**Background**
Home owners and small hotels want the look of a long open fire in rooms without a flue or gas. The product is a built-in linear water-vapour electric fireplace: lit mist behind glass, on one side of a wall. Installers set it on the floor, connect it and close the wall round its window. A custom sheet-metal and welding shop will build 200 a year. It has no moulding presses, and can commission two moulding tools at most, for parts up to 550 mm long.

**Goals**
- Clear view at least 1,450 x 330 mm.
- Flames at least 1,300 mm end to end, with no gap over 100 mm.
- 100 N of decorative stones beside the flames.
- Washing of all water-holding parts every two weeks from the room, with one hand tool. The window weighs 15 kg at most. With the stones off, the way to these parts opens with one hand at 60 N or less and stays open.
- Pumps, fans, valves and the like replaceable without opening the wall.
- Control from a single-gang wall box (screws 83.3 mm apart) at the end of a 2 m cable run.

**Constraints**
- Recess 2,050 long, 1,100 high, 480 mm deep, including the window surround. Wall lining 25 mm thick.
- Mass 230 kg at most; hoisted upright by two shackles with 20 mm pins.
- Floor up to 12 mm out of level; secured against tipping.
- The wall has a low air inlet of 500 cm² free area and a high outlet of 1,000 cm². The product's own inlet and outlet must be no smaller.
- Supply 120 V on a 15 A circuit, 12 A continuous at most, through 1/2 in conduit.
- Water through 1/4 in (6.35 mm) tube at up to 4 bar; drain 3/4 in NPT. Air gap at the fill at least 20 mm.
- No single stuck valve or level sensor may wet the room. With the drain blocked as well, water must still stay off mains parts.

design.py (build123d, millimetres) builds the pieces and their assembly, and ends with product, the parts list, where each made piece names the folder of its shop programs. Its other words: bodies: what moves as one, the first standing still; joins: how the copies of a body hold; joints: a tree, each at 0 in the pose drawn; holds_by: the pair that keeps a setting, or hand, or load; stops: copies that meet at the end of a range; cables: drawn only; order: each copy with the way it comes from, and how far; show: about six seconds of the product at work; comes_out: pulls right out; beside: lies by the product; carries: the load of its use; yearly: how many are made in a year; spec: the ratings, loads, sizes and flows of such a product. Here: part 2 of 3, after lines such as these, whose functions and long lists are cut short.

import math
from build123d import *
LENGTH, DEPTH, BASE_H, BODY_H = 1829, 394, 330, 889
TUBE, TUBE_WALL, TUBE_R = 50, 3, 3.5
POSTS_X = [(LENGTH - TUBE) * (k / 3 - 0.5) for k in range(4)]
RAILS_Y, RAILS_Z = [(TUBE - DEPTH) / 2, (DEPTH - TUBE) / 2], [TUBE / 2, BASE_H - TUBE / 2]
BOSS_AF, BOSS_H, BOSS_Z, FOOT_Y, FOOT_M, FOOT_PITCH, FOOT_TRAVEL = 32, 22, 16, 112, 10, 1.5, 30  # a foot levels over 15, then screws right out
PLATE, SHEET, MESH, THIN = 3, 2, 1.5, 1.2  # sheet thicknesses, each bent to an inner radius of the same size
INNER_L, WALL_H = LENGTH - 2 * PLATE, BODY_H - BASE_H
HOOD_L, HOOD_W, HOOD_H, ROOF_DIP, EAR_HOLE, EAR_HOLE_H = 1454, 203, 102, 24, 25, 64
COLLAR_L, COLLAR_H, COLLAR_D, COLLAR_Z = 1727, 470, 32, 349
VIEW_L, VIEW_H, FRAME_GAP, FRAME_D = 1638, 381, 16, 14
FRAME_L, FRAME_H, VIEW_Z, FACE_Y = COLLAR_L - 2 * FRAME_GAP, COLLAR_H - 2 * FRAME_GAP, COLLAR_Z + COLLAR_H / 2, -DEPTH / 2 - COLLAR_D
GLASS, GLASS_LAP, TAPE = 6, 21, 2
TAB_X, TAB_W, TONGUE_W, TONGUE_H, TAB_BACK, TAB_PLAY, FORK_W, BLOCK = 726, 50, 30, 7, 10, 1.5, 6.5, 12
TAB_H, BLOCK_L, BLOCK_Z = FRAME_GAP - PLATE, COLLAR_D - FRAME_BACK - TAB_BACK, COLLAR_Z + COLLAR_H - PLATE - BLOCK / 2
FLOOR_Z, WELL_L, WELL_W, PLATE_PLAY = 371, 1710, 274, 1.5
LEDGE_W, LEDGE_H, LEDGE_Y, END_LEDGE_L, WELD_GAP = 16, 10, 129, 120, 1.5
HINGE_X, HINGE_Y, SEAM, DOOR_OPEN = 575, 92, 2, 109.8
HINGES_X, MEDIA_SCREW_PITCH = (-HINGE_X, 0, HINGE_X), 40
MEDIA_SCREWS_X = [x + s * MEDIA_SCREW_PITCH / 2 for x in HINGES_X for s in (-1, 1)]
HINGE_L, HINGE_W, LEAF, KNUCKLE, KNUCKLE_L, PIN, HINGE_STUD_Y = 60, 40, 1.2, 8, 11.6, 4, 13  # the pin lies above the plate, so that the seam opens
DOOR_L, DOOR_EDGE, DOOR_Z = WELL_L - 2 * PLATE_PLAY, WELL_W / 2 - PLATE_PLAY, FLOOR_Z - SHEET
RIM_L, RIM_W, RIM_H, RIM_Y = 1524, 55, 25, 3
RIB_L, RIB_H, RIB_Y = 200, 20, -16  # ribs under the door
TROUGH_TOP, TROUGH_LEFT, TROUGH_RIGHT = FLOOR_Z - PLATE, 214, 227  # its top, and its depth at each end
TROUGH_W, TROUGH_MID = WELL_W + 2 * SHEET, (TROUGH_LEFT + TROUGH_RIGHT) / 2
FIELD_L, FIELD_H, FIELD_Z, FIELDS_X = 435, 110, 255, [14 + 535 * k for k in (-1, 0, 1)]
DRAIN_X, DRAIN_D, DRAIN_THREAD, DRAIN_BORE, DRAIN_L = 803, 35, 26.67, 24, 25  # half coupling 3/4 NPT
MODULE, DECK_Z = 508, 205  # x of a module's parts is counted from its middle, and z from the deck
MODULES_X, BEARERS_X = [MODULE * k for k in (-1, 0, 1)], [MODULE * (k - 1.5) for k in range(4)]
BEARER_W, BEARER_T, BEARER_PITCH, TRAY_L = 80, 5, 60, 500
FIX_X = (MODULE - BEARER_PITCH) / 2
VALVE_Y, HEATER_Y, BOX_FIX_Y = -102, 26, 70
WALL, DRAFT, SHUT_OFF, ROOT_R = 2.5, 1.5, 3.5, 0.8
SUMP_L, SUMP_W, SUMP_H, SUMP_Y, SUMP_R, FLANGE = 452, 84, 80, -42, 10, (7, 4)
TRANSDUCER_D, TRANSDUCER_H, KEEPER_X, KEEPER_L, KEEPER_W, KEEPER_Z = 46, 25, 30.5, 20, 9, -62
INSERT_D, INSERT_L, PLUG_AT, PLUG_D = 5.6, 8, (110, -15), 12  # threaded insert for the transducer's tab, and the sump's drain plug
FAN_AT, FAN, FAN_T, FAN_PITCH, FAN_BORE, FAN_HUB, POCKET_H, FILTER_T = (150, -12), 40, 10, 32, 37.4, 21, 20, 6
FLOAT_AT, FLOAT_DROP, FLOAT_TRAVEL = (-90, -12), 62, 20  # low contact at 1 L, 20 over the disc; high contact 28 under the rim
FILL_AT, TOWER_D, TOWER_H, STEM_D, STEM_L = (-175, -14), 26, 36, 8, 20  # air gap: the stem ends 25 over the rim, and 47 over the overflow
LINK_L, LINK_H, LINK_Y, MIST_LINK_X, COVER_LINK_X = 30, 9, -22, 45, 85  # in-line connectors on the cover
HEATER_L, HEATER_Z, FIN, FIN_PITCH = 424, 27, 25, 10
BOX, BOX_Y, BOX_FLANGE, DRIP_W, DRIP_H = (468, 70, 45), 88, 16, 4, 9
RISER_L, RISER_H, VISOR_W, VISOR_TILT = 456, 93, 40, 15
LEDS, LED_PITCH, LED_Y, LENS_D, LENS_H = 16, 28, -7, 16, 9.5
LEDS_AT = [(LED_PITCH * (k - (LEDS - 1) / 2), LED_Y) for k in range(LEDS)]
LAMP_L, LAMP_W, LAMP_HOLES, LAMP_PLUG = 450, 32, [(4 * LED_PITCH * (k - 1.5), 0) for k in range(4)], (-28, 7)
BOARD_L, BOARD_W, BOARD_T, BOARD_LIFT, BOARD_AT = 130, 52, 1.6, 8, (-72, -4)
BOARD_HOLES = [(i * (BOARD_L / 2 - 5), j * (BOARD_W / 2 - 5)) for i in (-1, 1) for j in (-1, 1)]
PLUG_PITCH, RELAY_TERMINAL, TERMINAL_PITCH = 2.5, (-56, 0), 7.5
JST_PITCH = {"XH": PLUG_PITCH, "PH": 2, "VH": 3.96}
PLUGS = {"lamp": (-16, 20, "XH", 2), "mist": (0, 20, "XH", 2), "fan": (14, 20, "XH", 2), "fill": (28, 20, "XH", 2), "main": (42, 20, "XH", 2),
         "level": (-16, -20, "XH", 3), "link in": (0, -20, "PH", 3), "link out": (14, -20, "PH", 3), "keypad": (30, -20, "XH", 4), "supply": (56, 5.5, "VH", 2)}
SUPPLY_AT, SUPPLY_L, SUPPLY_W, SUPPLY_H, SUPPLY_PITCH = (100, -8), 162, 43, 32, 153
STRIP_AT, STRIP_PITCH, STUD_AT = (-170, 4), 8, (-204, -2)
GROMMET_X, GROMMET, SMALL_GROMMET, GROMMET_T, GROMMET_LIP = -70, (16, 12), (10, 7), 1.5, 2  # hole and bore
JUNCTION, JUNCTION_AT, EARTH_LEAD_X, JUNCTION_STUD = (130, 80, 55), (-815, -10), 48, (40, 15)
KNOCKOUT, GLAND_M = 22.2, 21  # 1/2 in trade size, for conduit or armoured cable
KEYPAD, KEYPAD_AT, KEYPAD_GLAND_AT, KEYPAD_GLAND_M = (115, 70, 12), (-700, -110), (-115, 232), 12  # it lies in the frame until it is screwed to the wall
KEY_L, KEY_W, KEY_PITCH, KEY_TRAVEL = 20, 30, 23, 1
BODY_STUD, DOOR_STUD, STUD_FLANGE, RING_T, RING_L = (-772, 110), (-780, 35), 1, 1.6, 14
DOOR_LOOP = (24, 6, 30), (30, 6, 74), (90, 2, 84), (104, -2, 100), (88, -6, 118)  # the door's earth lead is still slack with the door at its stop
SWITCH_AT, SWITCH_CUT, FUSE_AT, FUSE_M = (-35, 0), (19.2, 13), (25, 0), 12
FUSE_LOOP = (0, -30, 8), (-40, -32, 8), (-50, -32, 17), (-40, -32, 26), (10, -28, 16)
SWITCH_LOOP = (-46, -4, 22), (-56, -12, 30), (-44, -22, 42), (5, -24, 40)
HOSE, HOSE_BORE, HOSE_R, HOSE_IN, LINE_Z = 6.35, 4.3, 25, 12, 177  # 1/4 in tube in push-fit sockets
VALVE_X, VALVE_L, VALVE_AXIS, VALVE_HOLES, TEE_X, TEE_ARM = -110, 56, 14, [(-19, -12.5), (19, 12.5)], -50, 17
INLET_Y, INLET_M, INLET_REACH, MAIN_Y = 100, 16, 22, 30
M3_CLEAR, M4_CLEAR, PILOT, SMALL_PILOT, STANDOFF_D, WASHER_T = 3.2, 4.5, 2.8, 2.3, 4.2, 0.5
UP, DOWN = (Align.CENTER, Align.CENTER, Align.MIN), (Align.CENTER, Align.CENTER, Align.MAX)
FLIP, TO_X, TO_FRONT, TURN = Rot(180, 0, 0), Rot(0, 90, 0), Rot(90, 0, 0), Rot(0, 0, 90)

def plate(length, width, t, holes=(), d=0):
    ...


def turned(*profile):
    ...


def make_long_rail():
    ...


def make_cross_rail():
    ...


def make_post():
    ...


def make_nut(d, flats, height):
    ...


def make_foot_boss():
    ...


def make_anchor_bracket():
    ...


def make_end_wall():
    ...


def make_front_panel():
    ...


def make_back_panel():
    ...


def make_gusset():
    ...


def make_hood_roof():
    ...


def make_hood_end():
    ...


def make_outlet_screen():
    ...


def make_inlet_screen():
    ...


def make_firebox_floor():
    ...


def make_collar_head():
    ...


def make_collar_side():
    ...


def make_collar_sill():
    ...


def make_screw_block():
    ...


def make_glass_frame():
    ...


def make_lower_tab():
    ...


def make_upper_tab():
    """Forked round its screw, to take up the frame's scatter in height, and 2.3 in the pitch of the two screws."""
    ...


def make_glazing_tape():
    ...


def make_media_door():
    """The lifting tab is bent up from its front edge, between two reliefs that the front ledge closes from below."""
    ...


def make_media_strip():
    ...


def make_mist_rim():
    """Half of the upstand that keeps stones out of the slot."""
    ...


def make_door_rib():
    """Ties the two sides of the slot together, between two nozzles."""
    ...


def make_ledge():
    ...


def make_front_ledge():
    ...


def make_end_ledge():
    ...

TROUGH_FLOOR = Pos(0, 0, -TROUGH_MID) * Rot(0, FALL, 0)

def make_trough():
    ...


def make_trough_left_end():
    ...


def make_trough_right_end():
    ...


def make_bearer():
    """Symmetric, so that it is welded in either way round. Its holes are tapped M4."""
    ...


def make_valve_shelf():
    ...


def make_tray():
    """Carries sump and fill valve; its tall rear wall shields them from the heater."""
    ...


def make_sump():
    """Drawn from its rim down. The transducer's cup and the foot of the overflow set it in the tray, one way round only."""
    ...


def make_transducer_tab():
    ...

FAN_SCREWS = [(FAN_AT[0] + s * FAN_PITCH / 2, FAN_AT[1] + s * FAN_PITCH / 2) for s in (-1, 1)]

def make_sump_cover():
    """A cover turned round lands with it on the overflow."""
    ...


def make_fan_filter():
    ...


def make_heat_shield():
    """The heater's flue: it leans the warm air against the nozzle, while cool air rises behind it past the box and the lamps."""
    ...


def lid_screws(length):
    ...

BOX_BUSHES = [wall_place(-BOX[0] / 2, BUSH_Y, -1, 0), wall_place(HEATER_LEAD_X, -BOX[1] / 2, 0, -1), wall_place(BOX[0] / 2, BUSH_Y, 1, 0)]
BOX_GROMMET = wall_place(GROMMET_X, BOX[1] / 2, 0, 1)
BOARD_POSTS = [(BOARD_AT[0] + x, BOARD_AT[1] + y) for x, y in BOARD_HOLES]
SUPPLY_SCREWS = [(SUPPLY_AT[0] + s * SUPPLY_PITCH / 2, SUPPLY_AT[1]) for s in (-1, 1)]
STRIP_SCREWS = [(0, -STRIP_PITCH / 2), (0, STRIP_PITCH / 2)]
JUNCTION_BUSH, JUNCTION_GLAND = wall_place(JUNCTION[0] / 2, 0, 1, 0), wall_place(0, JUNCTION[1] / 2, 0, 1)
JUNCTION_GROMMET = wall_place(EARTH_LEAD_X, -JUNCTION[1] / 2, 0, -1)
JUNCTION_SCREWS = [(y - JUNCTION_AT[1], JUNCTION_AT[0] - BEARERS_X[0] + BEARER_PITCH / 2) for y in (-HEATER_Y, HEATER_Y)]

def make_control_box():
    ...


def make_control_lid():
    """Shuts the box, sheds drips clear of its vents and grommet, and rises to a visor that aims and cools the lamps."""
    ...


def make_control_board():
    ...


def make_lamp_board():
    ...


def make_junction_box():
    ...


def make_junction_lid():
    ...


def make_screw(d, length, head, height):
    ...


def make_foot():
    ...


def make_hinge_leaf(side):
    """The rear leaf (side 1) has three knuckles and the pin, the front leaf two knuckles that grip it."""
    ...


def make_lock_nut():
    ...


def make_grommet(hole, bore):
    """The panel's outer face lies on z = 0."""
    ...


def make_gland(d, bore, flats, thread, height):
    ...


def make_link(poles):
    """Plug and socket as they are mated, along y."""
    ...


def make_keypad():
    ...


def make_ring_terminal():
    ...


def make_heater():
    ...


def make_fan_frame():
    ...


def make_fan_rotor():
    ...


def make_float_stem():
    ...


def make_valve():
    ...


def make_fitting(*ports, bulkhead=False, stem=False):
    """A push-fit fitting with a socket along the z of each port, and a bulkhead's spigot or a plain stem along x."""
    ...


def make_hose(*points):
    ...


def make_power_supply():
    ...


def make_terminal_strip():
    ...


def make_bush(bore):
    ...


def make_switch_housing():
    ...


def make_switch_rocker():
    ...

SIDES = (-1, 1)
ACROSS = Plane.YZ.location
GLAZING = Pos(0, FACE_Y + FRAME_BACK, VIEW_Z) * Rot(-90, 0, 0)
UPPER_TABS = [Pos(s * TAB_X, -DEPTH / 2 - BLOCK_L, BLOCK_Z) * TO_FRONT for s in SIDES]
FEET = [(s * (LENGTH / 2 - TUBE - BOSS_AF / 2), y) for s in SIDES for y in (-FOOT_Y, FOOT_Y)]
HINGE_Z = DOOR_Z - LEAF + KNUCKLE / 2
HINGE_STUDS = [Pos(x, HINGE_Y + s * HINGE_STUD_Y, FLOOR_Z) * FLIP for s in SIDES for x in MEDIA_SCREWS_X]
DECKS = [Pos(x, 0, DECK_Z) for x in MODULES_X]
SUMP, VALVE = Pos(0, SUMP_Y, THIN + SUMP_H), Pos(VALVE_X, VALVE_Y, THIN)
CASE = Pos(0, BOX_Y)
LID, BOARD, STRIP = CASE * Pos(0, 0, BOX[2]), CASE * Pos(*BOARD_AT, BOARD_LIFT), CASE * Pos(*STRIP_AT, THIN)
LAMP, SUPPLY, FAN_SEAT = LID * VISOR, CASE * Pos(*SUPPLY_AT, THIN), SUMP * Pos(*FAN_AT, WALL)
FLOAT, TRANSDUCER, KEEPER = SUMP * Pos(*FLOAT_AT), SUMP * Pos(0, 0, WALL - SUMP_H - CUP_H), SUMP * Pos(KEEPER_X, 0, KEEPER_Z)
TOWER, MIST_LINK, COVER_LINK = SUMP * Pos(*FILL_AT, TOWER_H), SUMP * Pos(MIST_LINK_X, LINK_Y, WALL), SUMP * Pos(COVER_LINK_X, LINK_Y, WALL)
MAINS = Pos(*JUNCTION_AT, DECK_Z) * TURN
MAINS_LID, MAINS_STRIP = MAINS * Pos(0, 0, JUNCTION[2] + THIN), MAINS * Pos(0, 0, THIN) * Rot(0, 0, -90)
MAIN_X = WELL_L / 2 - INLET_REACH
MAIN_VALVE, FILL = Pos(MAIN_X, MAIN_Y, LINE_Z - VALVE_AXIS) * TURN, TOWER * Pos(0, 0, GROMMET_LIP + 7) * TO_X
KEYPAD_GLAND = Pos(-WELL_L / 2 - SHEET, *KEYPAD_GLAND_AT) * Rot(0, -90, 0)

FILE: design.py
KEYS = [Pos(*KEYPAD_AT, KEYPAD[2] - 3) * Pos(KEY_PITCH * k, 0) for k in (-1, 0, 1)]  # on and off, lower, higher
EARTH_STUDS = [deck * CASE * Pos(*STUD_AT) for deck in DECKS] + [MAINS * Pos(*JUNCTION_STUD) * TURN * TURN]

BONDING_STUDS = [Pos(*BODY_STUD, DECK_Z) * Rot(0, 0, -90), Pos(*DOOR_STUD, DOOR_Z) * FLIP * Rot(0, 0, -90)]  # the door's ring terminal points to the hinge
EARTHS = [p * Pos(0, 0, THIN) for p in EARTH_STUDS] + [p * Pos(0, 0, STUD_FLANGE) for p in BONDING_STUDS]  # where each washer lies


def each(*places):
    """These places in every module."""
    return [deck * place for deck in DECKS for place in places]


def on(place, points, z=0):
    return [place * Pos(x, y, z) for x, y in points]


if __name__ == "__main__":
    long_rail, cross_rail, post, boss, foot, anchor = make_long_rail(), make_cross_rail(), make_post(), make_foot_boss(), make_foot(), make_anchor_bracket()
    end_wall, gusset, hood_end, screen, side, block = make_end_wall(), make_gusset(), make_hood_end(), make_inlet_screen(), make_collar_side(), make_screw_block()
    lower_tab, upper_tab, rim, end_ledge, bearer = make_lower_tab(), make_upper_tab(), make_mist_rim(), make_end_ledge(), make_bearer()
    rear_leaf, front_leaf, valve, strip, bush = make_hinge_leaf(1), make_hinge_leaf(-1), make_valve(), make_terminal_strip(), make_bush(7.2)
    tray, sump, cover, foam, box, lid = make_tray(), make_sump(), make_sump_cover(), make_fan_filter(), make_control_box(), make_control_lid()
    board, lamps, heater, supply, fan, rotor = make_control_board(), make_lamp_board(), make_heater(), make_power_supply(), make_fan_frame(), make_fan_rotor()
    stem, bob, float_nut = make_float_stem(), turned((4.4, 0), (12, 0), (12, 20), (4.4, 20)), make_nut(8, 12, 4)
    transducer = turned((0, 0), (TRANSDUCER_D / 2 - 1, 0), (TRANSDUCER_D / 2, 1), (TRANSDUCER_D / 2, TRANSDUCER_H), (12, TRANSDUCER_H), (10, 20), (0, 20))
    grommet, small_grommet, shield, keeper = make_grommet(*GROMMET), make_grommet(*SMALL_GROMMET), make_heat_shield(), make_transducer_tab()
    insert = turned((2, 0), (2, -INSERT_L), (INSERT_D / 2, -INSERT_L), (INSERT_D / 2, 0))
    plug = turned((0, -WALL), (PLUG_D / 2, -WALL), (PLUG_D / 2, 0), (9, 0), (9, 2), (3, 2), (3, 28), (6, 30), (6, 34), (0, 34))
    lens = turned((3, 0), (LENS_D / 2, 0), (LENS_D / 2, LENS_H), (0, LENS_H), (0, 3.5), (3, 3.5))
    mist_link, cover_link, key = make_link(2), make_link(6), plate(KEY_L, KEY_W, 5)
    fuse = turned((0, -32), (4, -32), (4, -10), (FUSE_M / 2, -10), (FUSE_M / 2, 0), (8, 0), (8, 3), (5.5, 3), (5.5, 10), (0, 10))
    drain = turned((DRAIN_THREAD / 2, 0), (DRAIN_THREAD / 2, -DRAIN_L), (DRAIN_D / 2, -DRAIN_L), (DRAIN_D / 2, 0))
    m4, m3, lamp_screw = make_screw(4, 8, 8, 3.1), make_screw(3, 6, 5.6, 2.4), make_screw(2.9, 6.5, 5.5, 2.4)
    tapper, supply_screw, fan_screw, strip_screw = make_screw(3.5, 6.5, 6.6, 2.9), make_screw(3.5, 9.5, 6.6, 2.9), make_screw(2.9, 19, 5.5, 2.4), make_screw(2.2, 9.5, 4.2, 1.8)
    standoff = turned((1.5, 0), (STANDOFF_D / 2, 0), (STANDOFF_D / 2, BOARD_LIFT), (1.5, BOARD_LIFT))
    stud, nut, washer = Cylinder(2, 12, align=UP), make_nut(4, 7, 3.2), turned((2.15, 0), (4, 0), (4, WASHER_T), (2.15, WASHER_T))
    weld_stud, ring = turned((0, 0), (2.75, 0), (2.75, STUD_FLANGE), (2, STUD_FLANGE), (2, 12), (0, 12)), make_ring_terminal()
    rib, lock_nut, glass_screw = make_door_rib(), make_lock_nut(), make_screw(4, 12, 7.6, 2.2) + Cylinder(4.7, 0.8, align=UP)
    fill_elbow, bushes = make_fitting(TO_FRONT, stem=True), each(*[CASE * b for b in BOX_BUSHES])
    seat, port, flow_z = TEE_ARM - HOSE_IN, VALVE_L / 2 - HOSE_IN, THIN + VALVE_AXIS  # where a tube ends in a fitting and in a valve
    _, fill_y, fill_z = FILL.position
    tee, line_tube = make_fitting(Pos(), TO_X, Rot(0, -90, 0)), make_hose((seat, 0, 0), (MODULE - seat, 0, 0))
    riser = make_hose((TEE_X, VALVE_Y, LINE_Z - DECK_Z + seat), (TEE_X, VALVE_Y, flow_z), (VALVE_X + port, VALVE_Y, flow_z))
    fill_tube = make_hose((VALVE_X - port, VALVE_Y, flow_z), (FILL_AT[0], VALVE_Y, flow_z), (FILL_AT[0], VALVE_Y, fill_z), (FILL_AT[0], fill_y - seat, fill_z))
    feed_tube = make_hose((MAIN_X, MAIN_Y - port, 0), (MAIN_X, VALVE_Y, 0), (MODULES_X[2] + TEE_X + seat, VALVE_Y, 0))
    assembly = Compound(children=[
        *[Pos(0, y, z) * TO_X * long_rail for z in RAILS_Z for y in RAILS_Y],  # Long rail
        *[Pos(x, 0, z) * TO_FRONT * cross_rail for z, xs in zip(RAILS_Z, (POSTS_X, POSTS_X[::3])) for x in xs],  # Cross rail
        *[Pos(x, y, BASE_H / 2) * post for y in RAILS_Y for x in POSTS_X],  # Post
        *[Pos(x, y, BOSS_Z) * TURN * boss for x, y in FEET],  # Foot boss
        *[Pos(x, y) * foot for x, y in FEET],  # Levelling foot
        *[Rot(0, 0, a) * Pos(TUBE - LENGTH / 2, 0) * anchor for a in (0, 180)],  # Anchor bracket
        *[Pos(s * (LENGTH - PLATE) / 2, 0, BODY_H) * ACROSS * end_wall for s in SIDES],  # End wall
        Pos(0, PLATE - DEPTH / 2, BASE_H) * TO_FRONT * make_front_panel(),  # Front panel-1
        Pos(0, 0, BODY_H) * make_back_panel(),  # Back panel-1
        *[Rot(0, 0, a) * Pos(-INNER_L / 2, s * (HOOD_W - PLATE) / 2, BODY_H) * TO_FRONT * gusset for a in (0, 180) for s in SIDES],  # Gusset
        *[Pos(s * (HOOD_L - PLATE) / 2, 0, BODY_H) * ACROSS * hood_end for s in SIDES],  # Hood end
        Pos(0, 0, BODY_H) * make_hood_roof(),  # Hood roof-1
        Pos(0, 0, BODY_H) * make_outlet_screen(),  # Outlet screen-1
        Pos(0, 0, TROUGH_TOP) * make_firebox_floor(),  # Firebox floor-1
        Pos(0, FACE_Y + COLLAR_D / 2, COLLAR_Z) * make_collar_sill(),  # Collar sill-1
        Pos(0, FACE_Y + COLLAR_D / 2, COLLAR_Z + COLLAR_H - PLATE) * make_collar_head(),  # Collar head-1
        *[Pos(s * COLLAR_L / 2, FACE_Y + COLLAR_D / 2, VIEW_Z) * Rot(0, -90 * s, 0) * side for s in SIDES],  # Collar side
        *[Pos(s * TAB_X, -DEPTH / 2, BLOCK_Z) * TO_FRONT * block for s in SIDES],  # Screw block
        GLAZING * make_glass_frame(),  # Glass frame-1
        GLAZING * Pos(0, 0, SHEET) * make_glazing_tape(),  # Glazing tape-1

        GLAZING * Pos(0, 0, SHEET + TAPE) * plate(VIEW_L + 2 * GLASS_LAP, VIEW_H + 2 * GLASS_LAP, GLASS),  # Pane-1
        *[Pos(s * TAB_X, FACE_Y + TAB_BACK, COLLAR_Z + PLATE) * TO_FRONT * lower_tab for s in SIDES],  # Lower tab
        *[p * upper_tab for p in UPPER_TABS],  # Upper tab
        *[p * Pos(0, 0, PLATE) * glass_screw for p in UPPER_TABS],  # Glass screw
        Pos(0, HINGE_Y, DOOR_Z) * make_media_door(),  # Media door-1
        Pos(0, HINGE_Y, DOOR_Z) * make_media_strip(),  # Media strip-1
        *[Pos(0, RIM_Y, FLOOR_Z) * Rot(0, 0, a) * rim for a in (0, 180)],  # Mist rim
        *[Pos(x, HINGE_Y, HINGE_Z) * rear_leaf for x in HINGES_X],  # Hinge rear leaf
        *[Pos(x, HINGE_Y, HINGE_Z) * front_leaf for x in HINGES_X],  # Hinge front leaf
        *[Pos(x, LEDGE_Y, FLOOR_Z) * m4 for x in MEDIA_SCREWS_X],  # Media screw
        *[Pos(s * MODULE / 2, RIB_Y, DOOR_Z - RIB_H) * rib for s in SIDES],  # Door rib
        *[p * stud for p in HINGE_STUDS],  # Hinge stud
        *[p * Pos(0, 0, SHEET + LEAF) * lock_nut for p in HINGE_STUDS],  # Hinge nut
        Pos(0, LEDGE_Y, DOOR_Z - LEDGE_H) * make_ledge(),  # Ledge-1
        Pos(0, -LEDGE_Y, DOOR_Z - LEDGE_H) * make_front_ledge(),  # Front ledge-1
        *[Pos(s * (WELL_L - LEDGE_W) / 2, (END_LEDGE_L - WELL_W) / 2 + LEDGE_W + WELD_GAP, DOOR_Z - LEDGE_H) * TURN * end_ledge for s in SIDES],  # End ledge
        Pos(0, 0, TROUGH_TOP) * make_trough(),  # Trough-1
        Pos(-(WELL_L + SHEET) / 2, 0, TROUGH_TOP) * ACROSS * make_trough_left_end(),  # Trough left end-1
        Pos((WELL_L + SHEET) / 2, 0, TROUGH_TOP) * ACROSS * make_trough_right_end(),  # Trough right end-1

        *[Pos(x, s * TROUGH_W / 2, FIELD_Z) * Rot(-90 * s, 0, 0) * screen for s in SIDES for x in FIELDS_X],  # Inlet screen
        Pos(0, 0, TROUGH_TOP) * TROUGH_FLOOR * Pos(DRAIN_X, 0) * drain,  # Drain coupling-1
        *[Pos(x, 0, DECK_Z - BEARER_T) * bearer for x in BEARERS_X],  # Bearer
        MAIN_VALVE * Pos(0, 0, -BEARER_T) * make_valve_shelf(),  # Valve shelf-1
        Pos(MAIN_X, INLET_Y, LINE_Z) * make_fitting(TO_FRONT, bulkhead=True),  # Water inlet-1
        Pos(WELL_L / 2 + SHEET, INLET_Y, LINE_Z) * TO_X * make_nut(INLET_M, 21, 5),  # Inlet nut-1
        Pos(MAIN_X, 0, LINE_Z) * make_hose((0, INLET_Y - seat, 0), (0, MAIN_Y + port, 0)),  # Inlet tube-1
        Pos(0, 0, LINE_Z) * feed_tube,  # Feed tube-1
        Pos(MODULES_X[0] + TEE_X, VALVE_Y, LINE_Z) * make_fitting(Pos(), TO_X),  # Elbow-1
        *[Pos(x + TEE_X, VALVE_Y, LINE_Z) * tee for x in MODULES_X[1:]],  # Tee
        *[Pos(x + TEE_X, VALVE_Y, LINE_Z) * line_tube for x in MODULES_X[:2]],  # Line tube
        *[p * riser for p in DECKS],  # Riser tube
        *[p * fill_tube for p in DECKS],  # Fill tube
        *[p * fill_elbow for p in each(FILL)],  # Fill elbow
        *[p * small_grommet for p in each(TOWER)],  # Fill grommet
        *[p * valve for p in each(VALVE) + [MAIN_VALVE]],  # Solenoid valve
        *[p * tapper for p in each(*on(VALVE, VALVE_HOLES, 2))],  # Valve screw
        *[p * m3 for p in on(MAIN_VALVE, VALVE_HOLES, 2)],  # Shelf screw
        *[p * tray for p in DECKS],  # Tray
        *[p * sump for p in each(SUMP)],  # Sump
        *[p * cover for p in each(SUMP)],  # Sump cover
        *[p * transducer for p in each(TRANSDUCER)],  # Transducer
        *[p * keeper for p in each(KEEPER)],  # Transducer tab
        *[p * glass_screw for p in each(KEEPER * Pos(0, 0, SHEET))],  # Tab screw
        *[p * insert for p in each(KEEPER)],  # Tab insert
        *[p * plug for p in each(SUMP * Pos(*PLUG_AT, WALL - SUMP_H))],  # Drain plug
        *[p * mist_link for p in each(MIST_LINK)],  # Transducer connector
        *[p * cover_link for p in each(COVER_LINK)],  # Cover connector
        *[p * stem for p in each(FLOAT)],  # Float switch
        *[p * bob for p in each(FLOAT * Pos(0, 0, 2 - FLOAT_DROP))],  # Float
        *[p * float_nut for p in each(FLOAT * Pos(0, 0, WALL))],  # Float nut
        *[p * fan for p in each(FAN_SEAT)],  # Fan
        *[p * rotor for p in each(FAN_SEAT)],  # Fan rotor
        *[p * fan_screw for p in each(*on(SUMP, FAN_SCREWS, WALL + FAN_T))],  # Fan screw
        *[p * foam for p in each(FAN_SEAT * Pos(0, 0, POCKET_H - FILTER_T - 1))],  # Fan filter
        *[p * shield for p in DECKS],  # Heat shield
        *[p * heater for p in each(Pos(0, HEATER_Y, THIN))],  # Heater
        *[p * box for p in each(CASE)],  # Control box
        *[p * lid for p in each(LID)],  # Control lid
        *[p * grommet for p in each(CASE * BOX_GROMMET)],  # Grommet
        *[p * board for p in each(BOARD)],  # Control board
        *[p * standoff for p in each(*on(CASE, BOARD_POSTS))],  # Board standoff
        *[p * m3 for p in each(*on(BOARD, BOARD_HOLES, BOARD_T))],  # Board screw
        *[p * lamps for p in each(LAMP)],  # Lamp board
        *[p * lens for p in each(*on(LAMP, LEDS_AT, BOARD_T))],  # Lens
        *[p * lamp_screw for p in each(*on(LAMP, LAMP_HOLES, BOARD_T))],  # Lamp screw
        *[p * supply for p in each(SUPPLY)],  # Power supply
        *[p * supply_screw for p in each(*on(CASE, SUPPLY_SCREWS, THIN + 3))],  # Supply screw
        *[p * strip for p in each(STRIP) + [MAINS_STRIP]],  # Terminal strip
        *[p * strip_screw for p in each(*on(STRIP, STRIP_SCREWS, 2.5)) + on(MAINS_STRIP, STRIP_SCREWS, 2.5)],  # Strip screw
        *[p * stud for p in EARTH_STUDS],  # Earth stud
        *[p * weld_stud for p in BONDING_STUDS],  # Bonding stud
        *[p * washer for p in EARTHS],  # Lock washer
        *[p * Pos(0, 0, WASHER_T) * ring for p in EARTHS],  # Ring terminal
        *[p * Pos(0, 0, WASHER_T + RING_T) * nut for p in EARTHS],  # Earth nut
        *[p * bush for p in bushes[:-1] + [MAINS * JUNCTION_BUSH]],  # Cord bush
        bushes[-1] * make_bush(0),  # Hole blank-1
        MAINS * JUNCTION_GROMMET * small_grommet,  # Junction grommet-1
        *[p * tapper for p in each(*on(LID, lid_screws(BOX[0]), THIN)) + on(MAINS_LID, lid_screws(JUNCTION[0]))],  # Lid screw
        *[p * m4 for p in each(*[Pos(s * FIX_X, y, z) for y, z in ((VALVE_Y, THIN), (HEATER_Y, THIN + MESH), (BOX_FIX_Y, THIN)) for s in SIDES]) + on(MAINS, JUNCTION_SCREWS, THIN)],  # Deck screw
        MAINS * make_junction_box(),  # Junction box-1
        MAINS_LID * Pos(0, 0, -THIN) * make_junction_lid(),  # Junction lid-1
        MAINS * JUNCTION_GLAND * Pos(0, 0, SHEET) * make_gland(GLAND_M, 15, 28, 11, 26),  # Cable gland-1
        MAINS * JUNCTION_GLAND * Pos(0, 0, -THIN) * FLIP * make_nut(GLAND_M, 27, 3.5),  # Gland nut-1
        KEYPAD_GLAND * make_gland(KEYPAD_GLAND_M, 6, 15, 8, 19),  # Keypad gland-1
        KEYPAD_GLAND * Pos(0, 0, -SHEET) * FLIP * make_nut(KEYPAD_GLAND_M, 15, 2.8),  # Keypad gland nut-1
        Pos(*KEYPAD_AT) * make_keypad(),  # Wall keypad-1
        *[p * key for p in KEYS],  # Keypad key
        MAINS_LID * Pos(*SWITCH_AT) * make_switch_housing(),  # Power switch-1
        MAINS_LID * Pos(*SWITCH_AT, 1) * Rot(0, -10, 0) * make_switch_rocker(),  # Switch rocker-1
        MAINS_LID * Pos(*FUSE_AT) * fuse,  # Fuse holder-1
        MAINS_LID * Pos(*FUSE_AT, -THIN) * FLIP * make_nut(FUSE_M, 15, 3),  # Fuse nut-1
    ])


# ---- Wiring: each core is a list of places. The installer brings the supply through the gland to the junction's terminal strip,
# from a wall switch; the fire starts at its last setting, and the wall keypad, on a 3 m lead, works it with the glass in.

def spot(place, x=0, y=0, z=0):
    return (place * Pos(x, y, z)).position


def cable(colour, d, *points, sheath="plastic", on_door=0):
    bodies = ["frame"] * (len(points) - on_door) + ["door"] * on_door
    ahead = [(points[min(k + 1, len(points) - 1)] - p).normalized() if k < len(points) - 1 else Vector() for k, p in enumerate(points)]
    ways = [(a + b).normalized() for a, b in zip(ahead, [Vector()] + ahead)]
    return {"d": d, "finish": f"{colour} {sheath}", "through": [[b, [round(v, 1) for v in p], [round(v, 2) for v in w]] for b, p, w in zip(bodies, points, ways)]}


def pin(place, k, x, y, series, ways):
    """From pin k of a board's connector straight up."""
    return [spot(place, x + JST_PITCH[series] * (k - (ways - 1) / 2), y, BOARD_T + z) for z in (0, 14)]


def pole(strip, k, side):
    """From pole k (live, neutral, earth) of a terminal strip outward."""
    return [spot(strip, side * x, STRIP_PITCH * (1 - k), z) for x, z in ((8, 3.4), (14, 4.5))]


def through(bush, k):
    """Core k of a mains cord, from inside a box to outside."""
    return [spot(bush * Rot(0, 0, 90 * k), 1.6, 0, z) for z in (-13, 9)]


def earth(k):
    """From inside the barrel of an earth stud's ring terminal outward."""
    return [spot(EARTHS[k], RING_L + x, 0, 2.7) for x in (-7, 2)]


def low_voltage(deck, plug, k):
    """From a connector of the control board out through the box's rear wall, and up from a drip loop."""
    n = list(PLUGS).index(plug)
    exit_at, loop = deck * CASE * BOX_GROMMET * Rot(0, 0, 36 * n + 9 * k), deck * CASE * BOX_GROMMET * Pos(0, 2 * n + 0.5 * k, 8 + 0.8 * k)
    return pin(deck * BOARD, k, *PLUGS[plug]) + [spot(exit_at, 3.5, 0, z) for z in (-8, 4)] + [spot(loop, x, y) for x, y in ((-14, 8), (0, 20), (26, 20))]


def mated(link, k, poles, side):
    """From pole k of an in-line connector outward: to the front (-1) lies the harness, to the rear the part."""
    return [spot(link, PLUG_PITCH * (k - (poles - 1) / 2), side * (LINK_L / 2 + y), 3.5) for y in (0, 5)]

def wiring():
    mains, dc = ("black", "white", "green"), ("red", "black", "yellow", "blue")
    tab = [spot(MAINS_LID * Pos(*SWITCH_AT), x, 0, z) for x in (0, 7) for z in (-20, -26)]
    holder = MAINS_LID * Pos(*FUSE_AT)
    out = [cable(mains[0], 2.2, *pole(MAINS_STRIP, 0, 1), *[spot(MAINS, *p) for p in FUSE_LOOP], spot(holder, 0, -8, -42), spot(holder, 0, 0, -32)),
           cable(mains[0], 2.2, spot(holder, -4, 0, -24), spot(holder, -20, 0, -28), tab[3], tab[2]),
           cable(mains[2], 2.2, *pole(MAINS_STRIP, 2, 1), spot(MAINS, 8, -10, 14), *earth(3)[::-1]),
           cable(mains[2], 2.2, *earth(3), spot(MAINS, 30, 0, 12), *[spot(MAINS * JUNCTION_GROMMET, z=z) for z in (-10, 6)], *earth(4)[::-1]),
           cable(mains[2], 2.2, *earth(4), *[spot(EARTHS[4], *p) for p in DOOR_LOOP], spot(EARTHS[5], 30, 0, 16), *earth(5)[::-1], on_door=3)]
    source = [tab[:2] + [spot(MAINS, *p) for p in SWITCH_LOOP], pole(MAINS_STRIP, 1, 1), pole(MAINS_STRIP, 2, 1)]
    source = [s + [spot(MAINS, 38, -14, 22 + 2.5 * k), *through(MAINS * JUNCTION_BUSH, k), spot(MAINS * JUNCTION_BUSH, 2.4 * (k - 1), 12, 35)] for k, s in enumerate(source)]
    for m, deck in enumerate(DECKS):
        case, strip, top, mist, cover = deck * CASE, deck * STRIP, deck * SUMP * Pos(0, 0, WALL), deck * MIST_LINK, deck * COVER_LINK
        left, front, right = [case * b for b in BOX_BUSHES]
        back = [[spot(case, x, BOX[1] / 2 - 7, 5 + 2.5 * k) for x in (-140, -120, 160, 185)] for k in range(5)]
        relay = [[spot(deck * BOARD, RELAY_TERMINAL[0] - x, s * TERMINAL_PITCH / 2, BOARD_T + z) for x, z in ((0, 4), (12, 5))] for s in (1, -1)]
        heater = [through(front, k) + [spot(front * Rot(0, 0, 90 * k), 1.6, 0, BOX_Y - BOX[1] / 2 - HEATER_Y - (FIN - 3) / 2)] for k in range(3)]
        over = spot(case, -165, -14, 24)
        out += [cable(mains[k], 2.2, *source[k], *through(left, k)[::-1], *pole(strip, k, -1)[::-1]) for k in range(3)]
        out += [cable(mains[k], 2.2, *pole(strip, k, 1), *back[k], spot(deck * SUPPLY, 88, 4 * k, 20), spot(deck * SUPPLY, SUPPLY_L / 2 - 9, 4 * k, 20)) for k in range(2)]
        out += [cable(mains[0], 2.2, *pole(strip, 0, 1), *relay[0][::-1]), cable(mains[0], 2.2, *relay[1], over, *heater[0], sheath="silicone"),
                cable(mains[1], 2.2, *pole(strip, 1, 1), over, *heater[1], sheath="silicone"),
                cable(mains[2], 2.2, *earth(m), spot(case, -190, -10, 18), *heater[2], sheath="silicone"), cable(mains[2], 2.2, *pole(strip, 2, -1), *earth(m)[::-1])]
        out += [cable(dc[k], 1.6, *pin(deck * BOARD, k, *PLUGS["supply"]), spot(deck * SUPPLY, -85, 3 * k, 22), spot(deck * SUPPLY, 9 - SUPPLY_L / 2, 3 * k, 20)) for k in range(2)]
        source = [(pole(strip, k, -1) + [spot(strip, -10, 18, 12 + 2.5 * k)] if k < 2 else pole(strip, k, 1)) + back[k + 2] + through(right, k) for k in range(3)]  # two cores a clamp

        def round_end(s, k):
            return [spot(deck, s * x, y, z + 1.5 * k) for x, y, z in ((170, 100, 54), (238, 66, 70), (248, 20, 88), (248, -70, 90), (225, -100, 90))]
        for plug, link, first, cores, poles, lane in (("mist", mist, 0, 2, 2, 0), ("level", cover, 0, 3, 6, 2), ("fan", cover, 4, 2, 6, 5)):
            out += [cable(dc[k], 1.4, *low_voltage(deck, plug, k), *round_end(1, lane + k), spot(link, 25, -34, 6 + 1.5 * (lane + k)), *mated(link, first + k, poles, -1)[::-1]) for k in range(cores)]
        for k in range(2):
            out += [cable(dc[k], 1.4, *mated(cover, 4 + k, 6, 1), *[spot(top, FAN_AT[0] - x, FAN_AT[1] + y + 1.4 * k - 0.7, 4) for x, y in ((42, 8), (28, 0), (FAN / 2, 0))]),
                    cable(dc[k], 1.4, *mated(mist, k, 2, 1), spot(top, 20, -8, 8 + 1.5 * k), *[spot(top, 1.6 * k - 0.8, y, z) for y, z in ((-34, 10), (-33, -10))],
                          *[spot(deck * TRANSDUCER, 1.6 * k - 0.8, y, z) for y, z in ((-22, 40), (-18, TRANSDUCER_H))]),
                    cable(dc[k], 1.4, *low_voltage(deck, "fill", k), *round_end(-1, k), spot(deck, -175, -114, 86 + 1.5 * k), *[spot(deck * VALVE, 10 * k - 5, y, z) for y, z in ((-8, 80), (0, 60))])]
        out += [cable(dc[k], 1.4, *mated(cover, k, 6, 1), spot(top, 60, 4, 14 + 1.5 * k), spot(top, -50, -4, 22 + 1.5 * k), *[spot(deck * FLOAT, 1.5 * k - 1.5, 0, z) for z in (26, 12)]) for k in range(3)]
        out += [cable(dc[k], 1.2, *low_voltage(deck, "lamp", k), spot(deck, LAMP_PLUG[0] + 2 * k, 66, 140), *pin(deck * LAMP, k, *LAMP_PLUG, "PH", 2)[::-1]) for k in range(2)]
    for k in range(2):
        out += [cable(dc[2 - k], 1.4, *low_voltage(a, "link out", k), *[spot(a, x, 116 + 2 * k, 56) for x in (-40, MODULE / 2, MODULE - 130)], *low_voltage(b, "link in", k)[::-1]) for a, b in zip(DECKS, DECKS[1:])]
        out += [cable(dc[k], 1.4, *low_voltage(DECKS[2], "main", k), *[spot(DECKS[2], x, 108 + 2 * k, 62) for x in (-40, 110, 240)], *[spot(MAIN_VALVE, 10 * k - 5, 0, z) for z in (85, 60)])]
    inside, outside = ((-640, 118, 266), (-740, 118, 272), (-790, 80, 280), (-800, 0, 282), (-800, -85, 280), (-810, -115, 255)), ((-892, -130, 205), (-888, -138, 80), (-856, -141, 54), (-815, -138, 8))
    for k in range(4):
        lane = Pos(0, 1.3 * (k % 2), 1.3 * (k // 2))
        out += [cable(dc[3 - k], 1.2, *low_voltage(DECKS[0], "keypad", k), *[spot(lane, *p) for p in inside], *[spot(KEYPAD_GLAND * Rot(0, 0, 90 * k), 1, 0, z) for z in (-14, 23)],
                      *[spot(lane, *p) for p in outside], *[spot(lane * Pos(*KEYPAD_AT), -KEYPAD[0] / 2 - x, 0, 4) for x in (12, 0)])]
    return out


# ---- Product

def c(name, *numbers):
    return [f"{name}-{k}" for k in numbers or (1,)]


def of(name, module, count=1):
    """The copies of a piece in module 1, 2 or 3."""
    return c(name, *range((module - 1) * count + 1, module * count + 1))


def join(kind, some, others):
    return [[a, b, kind] for a in some for b in others]


def put(copies, *moves, **more):
    if len(moves) == 1:
        way = Vector(moves[0])
        return {"put": copies, "from": list(way.normalized()), "travel": way.length, **more}
    return {"put": copies, **({"path": [list(m) for m in moves]} if moves else {}), **more}


def earthing(k, *moves):
    return [put(c(name, k), *moves) for name in ("Lock washer", "Ring terminal", "Earth nut")]


def thread(male, d, pitch, z0, z1):
    return [{"male": male, "d": d, "pitch": pitch, "from": [0, 0, z0], "to": [0, 0, z1]}]


def made(names, material, finish):
    return {n: {"folder": n.lower().replace(" ", "_"), "material": material, "finish": finish} for n in names.split(", ")}


def bought(name, material, finish, grams, **more):
    return {"bought": name, "material": material, "finish": finish, "grams": grams, **more}


GREY, THREE = "#6a6e7a paint", (1, 2, 3)
ABOVE, BELOW, FRONT, BEHIND, LEFT, RIGHT = (0, 0, 70), (0, 0, -70), (0, -70, 0), (0, 70, 0), (-70, 0, 0), (70, 0, 0)
WAY_OUT = (0, 0, 220), (0, -400, 0)  # lifted out of the trough, then out through the window
HOSES = ("Inlet tube", "Feed tube", "Line tube", "Riser tube", "Fill tube")
ON_DOOR = c("Mist rim", 1, 2) + c("Door rib", 1, 2) + c("Bonding stud", 2)
VISOR_UP = tuple(spot(Rot(VISOR_TILT, 0, 0), z=25))

joins = [
    # MIG welds of frame and firebox
    *[j for k in (0, 1) for j in join("weld", c("Long rail", k + 1, k + 3), of("Post", k + 1, 4))],
    *join("weld", c("Long rail", 1, 2), c("Cross rail", 1, 2, 3, 4)), *join("weld", c("Long rail", 3, 4), c("Cross rail", 5, 6)),
    *[j for k, rail in ((1, 1), (2, 4)) for j in join("weld", c("Cross rail", rail), of("Foot boss", k, 2) + c("Anchor bracket", k))],
    *[j for k in (1, 2) for j in join("weld", c("End wall", k), c("Cross rail", k + 4) + c("Front panel") + c("Back panel") + c("Firebox floor") + of("Gusset", k, 2))],
    *join("weld", c("Front panel"), c("Long rail", 3) + c("Back panel") + c("Firebox floor") + c("Collar sill") + c("Collar head") + c("Collar side", 1, 2)),
    *join("weld", c("Back panel"), c("Long rail", 4) + c("Firebox floor") + c("Gusset", 1, 2, 3, 4) + c("Hood end", 1, 2) + c("Outlet screen")),
    *join("weld", c("Hood roof"), c("Hood end", 1, 2)), *join("weld", c("Collar sill") + c("Collar head"), c("Collar side", 1, 2)),
    *join("weld", c("Collar head"), c("Screw block", 1, 2)), *join("weld", c("Glass frame"), c("Lower tab", 1, 2) + c("Upper tab", 1, 2)),
    # TIG welds of trough and media plate; screens are tacked, bonding studs stud welded
    *join("weld", c("Trough"), c("Trough left end") + c("Trough right end") + c("Drain coupling") + c("Bearer", 1, 2, 3, 4) + c("Inlet screen", *range(1, 7)) + c("Firebox floor") + c("Ledge") + c("Front ledge")),
    *join("weld", c("Trough left end"), c("End ledge", 1)), *join("weld", c("Trough right end"), c("End ledge", 2) + c("Valve shelf")),
    *join("weld", c("Bearer", 1), c("Bonding stud", 1)),
    *join("weld", c("Media door"), ON_DOOR), *join("press", c("Media door"), of("Hinge stud", 1, 6)), *join("press", c("Media strip"), of("Hinge stud", 2, 6)),
    *join("glue", c("Glazing tape"), c("Glass frame") + c("Pane")),
    *join("press", c("Inlet tube"), c("Water inlet") + c("Solenoid valve", 4)), *join("press", c("Feed tube"), c("Solenoid valve", 4) + c("Tee", 2)),
    *join("press", c("Line tube", 1), c("Elbow") + c("Tee", 1)), *join("press", c("Line tube", 2), c("Tee", 1, 2)),
    *join("snap", c("Junction box"), c("Cord bush", 9)), *join("press", c("Junction box"), c("Earth stud", 4)), *join("snap", c("Junction lid"), c("Power switch"))]
order = [
    put(c("Long rail", 1)), put(c("Cross rail", 1, 2, 3, 4), BEHIND), put(c("Long rail", 2), BEHIND),
    put(c("Foot boss", 1, 2, 3, 4) + c("Anchor bracket", 1, 2), ABOVE), put(c("Post", *range(1, 9)), ABOVE),
    put(c("Long rail", 3, 4), ABOVE), put(c("Cross rail", 5, 6), ABOVE), put(c("End wall", 1, 2), ABOVE),
    {"group": "trough", "steps": [
        put(c("Trough")), put(c("Bearer", 1, 2, 3, 4), (0, 0, 220)), put(c("Inlet screen", 1, 2, 3), FRONT), put(c("Inlet screen", 4, 5, 6), BEHIND),
        put(c("Drain coupling"), BELOW), put(c("Trough left end"), LEFT), put(c("Trough right end"), RIGHT),
        put(c("Valve shelf") + c("Bonding stud", 1), (0, 0, 240)),
        put(c("Ledge") + c("Front ledge"), ABOVE), put(c("End ledge", 1, 2), ABOVE), put(c("Firebox floor"), ABOVE)]},
    put(["@trough"], (0, 0, 900)), put(c("Front panel"), FRONT), put(c("Back panel"), (0, 450, 0)), put(c("Gusset", 1, 2, 3, 4) + c("Outlet screen"), (0, 0, 120)),
    put(c("Hood end", 1, 2), (0, 0, 120)), put(c("Hood roof"), ABOVE), put(c("Collar sill") + c("Collar head"), FRONT),
    put(c("Collar side", 1, 2) + c("Screw block", 1, 2), FRONT), put(c("Levelling foot", 1, 2, 3, 4), BELOW),
    put(c("Water inlet"), (-12, 0, 0), (0, 0, 50), (-15, 0, 0), *WAY_OUT), put(c("Inlet nut"), (20, 0, 0)),
    put(c("Inlet tube"), (0, -15, 0), *WAY_OUT), put(c("Solenoid valve", 4), (0, -15, 0), (0, 0, 60), (-20, 0, 0), *WAY_OUT), put(c("Shelf screw", 1, 2), *WAY_OUT),
    put(c("Feed tube"), in_place="threaded"), put(c("Tee", 2), (-20, 0, 0), *WAY_OUT),
    put(c("Line tube", 2), in_place="threaded"), put(c("Tee", 1), (-20, 0, 0), *WAY_OUT),
    put(c("Line tube", 1), in_place="threaded"), put(c("Elbow"), (-20, 0, 0), *WAY_OUT),
    {"group": "junction", "steps": [
        put(c("Junction box")), put(c("Earth stud", 4), BELOW), *earthing(4, ABOVE), put(c("Terminal strip", 4), ABOVE),
        put(c("Strip screw", 7, 8), ABOVE), put(c("Cord bush", 9), BEHIND), put(c("Junction grommet"), RIGHT)]},
    *earthing(5, *WAY_OUT),
    put(["@junction"], (0, 0, 15), (30, 0, 0), *WAY_OUT), put(c("Deck screw", 19, 20), *WAY_OUT), put(c("Cable gland"), (-20, 0, 0)), put(c("Gland nut"), (10, 0, 0), (0, 0, 50), (20, 0, 0), *WAY_OUT),
    put(c("Keypad gland"), (-20, 0, 0)), put(c("Keypad gland nut"), (30, 0, 0), (0, 0, 60), (0, 30, 0), *WAY_OUT), put(c("Wall keypad") + c("Keypad key", *THREE), (0, 0, 60), (0, -200, 0)),
    {"group": "switch lid", "steps": [
        put(c("Junction lid")), put(c("Power switch") + c("Switch rocker"), ABOVE), put(c("Fuse holder"), ABOVE), put(c("Fuse nut"), BELOW)]},
    put(["@switch lid"], (0, 0, 20), (28, 0, 0), *WAY_OUT), put(c("Lid screw", 7, 8), *WAY_OUT)]
for m in THREE:
    screws, bushes = of("Deck screw", m, 6), of("Cord bush", m, 3) if m < 3 else c("Cord bush", 7, 8) + c("Hole blank")
    links = c("Transducer connector", m) + c("Cover connector", m)
    joins += [*join("press", c("Sump", m), c("Tab insert", m) + c("Drain plug", m)), *join("rests", c("Sump", m), c("Tray", m)), *join("rests", c("Transducer", m), c("Sump", m)), *join("snap", c("Sump cover", m), c("Sump", m)),
              *join("press", c("Sump cover", m), c("Fan filter", m)), *join("press", c("Fill elbow", m), c("Fill tube", m) + c("Fill grommet", m)),
              *join("rests", links, c("Sump cover", m)), *join("glue", c("Lamp board", m), of("Lens", m, LEDS)),
              *join("press", c("Solenoid valve", m), c("Riser tube", m) + c("Fill tube", m)),
              *join("press", c("Riser tube", m), c("Tee", m - 1) if m > 1 else c("Elbow")), *join("snap", c("Control box", m), bushes),
              *join("press", c("Control box", m), of("Board standoff", m, 4) + c("Earth stud", m))]
    order += [
        {"group": f"control {m}", "steps": [
            put(c("Control box", m)), put(of("Board standoff", m, 4) + c("Earth stud", m), BELOW), *earthing(m, ABOVE),
            put(c("Control board", m) + c("Power supply", m) + c("Terminal strip", m), ABOVE),
            put(of("Board screw", m, 4) + of("Supply screw", m, 2) + of("Strip screw", m, 2), ABOVE),
            *[put([bush], way) for bush, way in zip(bushes, (LEFT, FRONT, RIGHT))], put(c("Grommet", m), BEHIND)]},
        put([f"@control {m}"], (0, 0, 12), (0, -8, 0), *WAY_OUT), put(c("Heat shield", m), *WAY_OUT), put(c("Heater", m), (0, -28, 0), *WAY_OUT), put(screws[2:], *WAY_OUT),
        {"group": f"lamps {m}", "steps": [
            put(c("Control lid", m)), put(c("Lamp board", m), VISOR_UP), put(of("Lamp screw", m, 4) + of("Lens", m, LEDS), VISOR_UP)]},
        put([f"@lamps {m}"], (0, 0, 14), (0, -8, 0), *WAY_OUT), put(of("Lid screw", m, 2), *WAY_OUT),
        {"group": f"tray {m}", "steps": [put(c("Tray", m)), put(c("Solenoid valve", m), ABOVE), put(of("Valve screw", m, 2), ABOVE)]},
        put([f"@tray {m}"], (0, 0, 10), (0, 2, 0), *WAY_OUT), put(screws[:2], *WAY_OUT), put(c("Riser tube", m), in_place="threaded"),
        {"group": f"sump {m}", "steps": [put(c("Sump", m)), put(c("Tab insert", m), ABOVE), put(c("Drain plug", m), ABOVE)]},
        put([f"@sump {m}"], *WAY_OUT), put(c("Transducer", m), *WAY_OUT), put(c("Transducer tab", m), *WAY_OUT), put(c("Tab screw", m), *WAY_OUT),
        {"group": f"cover {m}", "steps": [
            put(c("Sump cover", m)), put(c("Float switch", m) + c("Float", m), BELOW), put(c("Float nut", m) + c("Fill grommet", m), ABOVE),
            put(c("Fan", m) + c("Fan rotor", m), ABOVE), put(of("Fan screw", m, 2), ABOVE), put(c("Fan filter", m), ABOVE)]},
        put([f"@cover {m}"], *WAY_OUT), put(links + c("Fill elbow", m), *WAY_OUT), put(c("Fill tube", m), in_place="threaded")]
order += [
    {"group": "strip", "steps": [put(c("Media strip")), put(of("Hinge stud", 2, 6), ABOVE)]},
    {"group": "media plate", "steps": [
        put(c("Media door")), put(c("Mist rim", 1), ABOVE), put(c("Mist rim", 2), ABOVE),
        put(c("Door rib", 1, 2) + c("Bonding stud", 2), BELOW), put(of("Hinge stud", 1, 6), ABOVE), *earthing(6, BELOW),
        *[put(c("Hinge front leaf", k) + c("Hinge rear leaf", k), BELOW) for k in THREE], put(["@strip"], ABOVE), put(of("Hinge nut", 1, 12), BELOW)]},
    put(["@media plate"], *WAY_OUT),
    put(c("Media screw", *range(1, 7)), *WAY_OUT),
    {"group": "glass", "steps": [
        put(c("Glass frame")), put(c("Lower tab", 1, 2), BELOW), put(c("Upper tab", 1, 2), ABOVE), put(c("Glazing tape"), BEHIND), put(c("Pane"), BEHIND)]},
    put(["@glass"], (0, -2, 12), (0, -100, 0), turn={"at": [0, FACE_Y + TAB_BACK - PLATE, COLLAR_Z + PLATE], "axis": [1, 0, 0], "angle": 6}),
    put(c("Glass screw", 1, 2), FRONT)]

product = {
    "name": "Built-in linear water-vapour electric fireplace, 72 in",
    "yearly": 200,
    "pieces": {
        **made("Long rail, Cross rail, Post, Foot boss, Anchor bracket, End wall, Front panel, Back panel, Gusset, Hood end, Hood roof, Firebox floor, Collar sill, "
               "Collar head, Collar side, Screw block, Glass frame, Lower tab, Upper tab, Media door, Media strip, Mist rim, Door rib", "mild steel S235", GREY),
        **made("Outlet screen", "mild steel S235", "black paint"),
        **made("Trough, Trough left end, Trough right end, Inlet screen, Bearer, Valve shelf, Ledge, Front ledge, End ledge", "stainless steel 304", GREY),
        **made("Transducer tab", "stainless steel 304", "stainless steel"),
        **made("Tray, Heat shield, Control box, Control lid, Junction box, Junction lid", "galvanised steel DX51D", "zinc steel"),
        **made("Sump, Sump cover", "PP", "black plastic"), **made("Fan filter", "foam", "black foam"), **made("Control board, Lamp board", "FR4", "green"),
        "Pane": bought("tempered glass 1680 x 423 x 6, edges ground", "glass", "clear", 10660),
        "Glazing tape": bought("structural glazing tape 19 x 2, acrylic foam", "foam", "black foam", 110),
        **{n: bought("flanged button head screw ISO 7380-2 M4x12, stainless A2", "stainless steel 304", "stainless steel", 1.8, threads=thread(True, 4, 0.7, 0, -12))
           for n in ("Glass screw", "Tab screw")},  # one key turns both
        "Tab insert": bought("heat-set threaded insert M4 x 8, for a 5.6 mm hole", "brass", "nickel", 0.8, threads=thread(False, 4, 0.7, 0, -INSERT_L)),
        "Drain plug": bought("flanged rubber pull plug for a 12 mm hole", "rubber EPDM", "black rubber", 2.5, flexible=True),
        "Levelling foot": bought("steel levelling screw M10 with hexagon and 30 mm pad, 150 kg", "zinc steel", "black", 26, threads=thread(True, FOOT_M, FOOT_PITCH, 14, 44)),
        # together they hold the door from 50 degrees up and brake it below, where its weight seats it
        **{n: bought("stainless torque hinge 60 x 40 x 1.2, 1.5 N m, for M4", "stainless steel 304", "stainless steel", g) for n, g in (("Hinge rear leaf", 26), ("Hinge front leaf", 17))},
        "Drain coupling": bought("weld half coupling 3/4 NPT, stainless", "stainless steel 304", "stainless steel", 80,
                                 threads=thread(False, DRAIN_THREAD, 1.814, -DRAIN_L, 0)),
        "Water inlet": bought("push-fit bulkhead elbow for 1/4 in tube, M16, 10 bar", "acetal (POM)", "black plastic", 12,
                              threads=[{"male": True, "d": INLET_M, "pitch": 1.5, "from": [INLET_REACH, 0, 0], "to": [INLET_REACH + 9, 0, 0]}]),
        "Inlet nut": bought("panel nut M16 x 1.5, 5 thick", "PA6", "black plastic", 1, threads=thread(False, INLET_M, 1.5, 0, 5)),
        "Fill elbow": bought("push-fit stem elbow for 1/4 in tube, 5/16 in stem, 10 bar", "acetal (POM)", "white plastic", 5),  # pulls out of its grommet to free the cover
        "Tee": bought("push-fit tee for 1/4 in tube, 10 bar", "acetal (POM)", "white plastic", 7),
        "Elbow": bought("push-fit elbow for 1/4 in tube, 10 bar", "acetal (POM)", "white plastic", 5),
        **{n: bought(f"polyethylene water tube 1/4 in, 10 bar, cut as {n.lower()}", "LDPE", "white plastic", g, flexible=True, tube=HOSE) for n, g in zip(HOSES, (1, 8, 8, 1, 4))},
        "Solenoid valve": bought("water solenoid valve 24 V DC 4.8 W, normally closed, with strainer and 1 L/min flow regulator, push-fit 1/4 in, 8 bar", "acetal (POM)", "white plastic", 95),
        "Transducer": bought("ultrasonic mist transducer 24 V 19 W, 1.7 MHz, potted with its driver, 46 x 25", "stainless steel 304", "stainless steel", 110),
        "Float switch": bought("float switch with two reed contacts, M8 stem, 50 V 0.5 A", "PP", "white plastic", 10, threads=thread(True, 8, 1.25, 0, 12)),
        "Float": bought("float switch with two reed contacts, M8 stem, 50 V 0.5 A", "PP", "white plastic", 5),
        "Float nut": bought("plastic nut M8", "PP", "white plastic", 0.5, threads=thread(False, 8, 1.25, 0, 4)),
        **{n: bought("axial fan 40 x 40 x 10, 24 V, 11 m3/h", "PBT-GF30", "black plastic", g) for n, g in (("Fan", 10), ("Fan rotor", 7))},
        "Heater": bought("finned air heater 120 V 200 W on feet, with thermostat and thermal fuse", "stainless steel 304", "stainless steel", 290),

        "Lens": bought("LED collimator lens 16 x 9.5, 25 degrees, with adhesive tape", "PC", "clear", 1.2),
        **{n: bought(f"sealed in-line wire connector, {k} ways, 3 A, latching, both halves", "PBT-GF30", "white plastic", k) for n, k in (("Transducer connector", 2), ("Cover connector", 6))},
        **{n: bought("low-voltage wall keypad, three momentary push buttons, single gang 115 x 70, 30 V 1 A", "PC", "white plastic", g) for n, g in (("Wall keypad", 60), ("Keypad key", 2))},
        "Power supply": bought("potted power supply 24 V 60 W, input 100 to 240 V, 162 x 43 x 32", "PC V0", "white plastic", 400),
        "Terminal strip": bought("screw terminal block, 3 ways at 8 mm, 300 V 20 A", "PA6", "white plastic", 7),

        "Cord bush": bought("snap-in cord grip bushing for a 1/2 in hole with flats, cord 7.2", "PA6", "black plastic", 1.6),
        "Hole blank": bought("snap-in blank for a 1/2 in hole with flats", "PA6", "black plastic", 2),
        **{n: bought(f"rubber grommet for a {hole} mm hole, {hole} x {bore}, 1.5 mm panel", "rubber EPDM", "black rubber", hole / 10, flexible=True)
           for n, (hole, bore) in (("Grommet", GROMMET), ("Fill grommet", SMALL_GROMMET), ("Junction grommet", SMALL_GROMMET))},
        "Cable gland": bought("liquid-tight gland for conduit or armoured cable, 1/2 in trade size", "zinc steel", "zinc steel", 55, threads=thread(True, GLAND_M, 1.814, 0, -11)),
        "Gland nut": bought("conduit locknut, 1/2 in trade size", "zinc steel", "zinc steel", 6, threads=thread(False, GLAND_M, 1.814, 0, 3.5)),
        "Keypad gland": bought("nylon dome cord gland M12 x 1.5, grips 3 to 6.5 mm", "PA6", "black plastic", 4, threads=thread(True, KEYPAD_GLAND_M, 1.5, 0, -8)),
        "Keypad gland nut": bought("hex lock nut M12x1.5, 15 across flats, 2.8 high", "brass", "nickel", 2, threads=thread(False, KEYPAD_GLAND_M, 1.5, 0, 2.8)),
        **{n: bought("snap-in mains rocker switch, single pole, 125 V 15 A, for 19.2 x 13", "PA6", "black plastic", g) for n, g in (("Power switch", 3), ("Switch rocker", 1))},
        "Fuse holder": bought("panel fuse holder M12 with fuse 5 x 20, T 10 A 250 V", "bakelite", "black plastic", 7, threads=thread(True, FUSE_M, 1, 0, -10)),
        "Bonding stud": bought("weld stud M4 x 12, ISO 13918 PT, stainless A2", "stainless steel 304", "stainless steel", 1, threads=thread(True, 4, 0.7, 2, 12)),
        "Ring terminal": bought("bare crimp ring terminal M4 for two cores of 1 mm2", "copper, tinned", "tin", 1.2),
        "Lock washer": bought("toothed lock washer DIN 6798 A, M4", "spring steel", "zinc steel", 0.1),
        "Fuse nut": bought("panel nut M12 x 1, 3 thick", "PA6", "black plastic", 0.5, threads=thread(False, FUSE_M, 1, 0, 3)),
        **{n: {"bought": size, "material": "stainless steel 304", "finish": "stainless steel"} for n, size in {  # these get wet
            "Media screw": "ISO7045 M4x8", "Deck screw": "ISO7045 M4x8", "Shelf screw": "ISO7045 M3x6", "Hinge stud": "STUD M4x12", "Hinge nut": "ISO10511 M4",
            "Valve screw": "TAPPING 3.5x6.5", "Fan screw": "TAPPING 2.9x19", "Lamp screw": "TAPPING 2.9x6.5"}.items()},
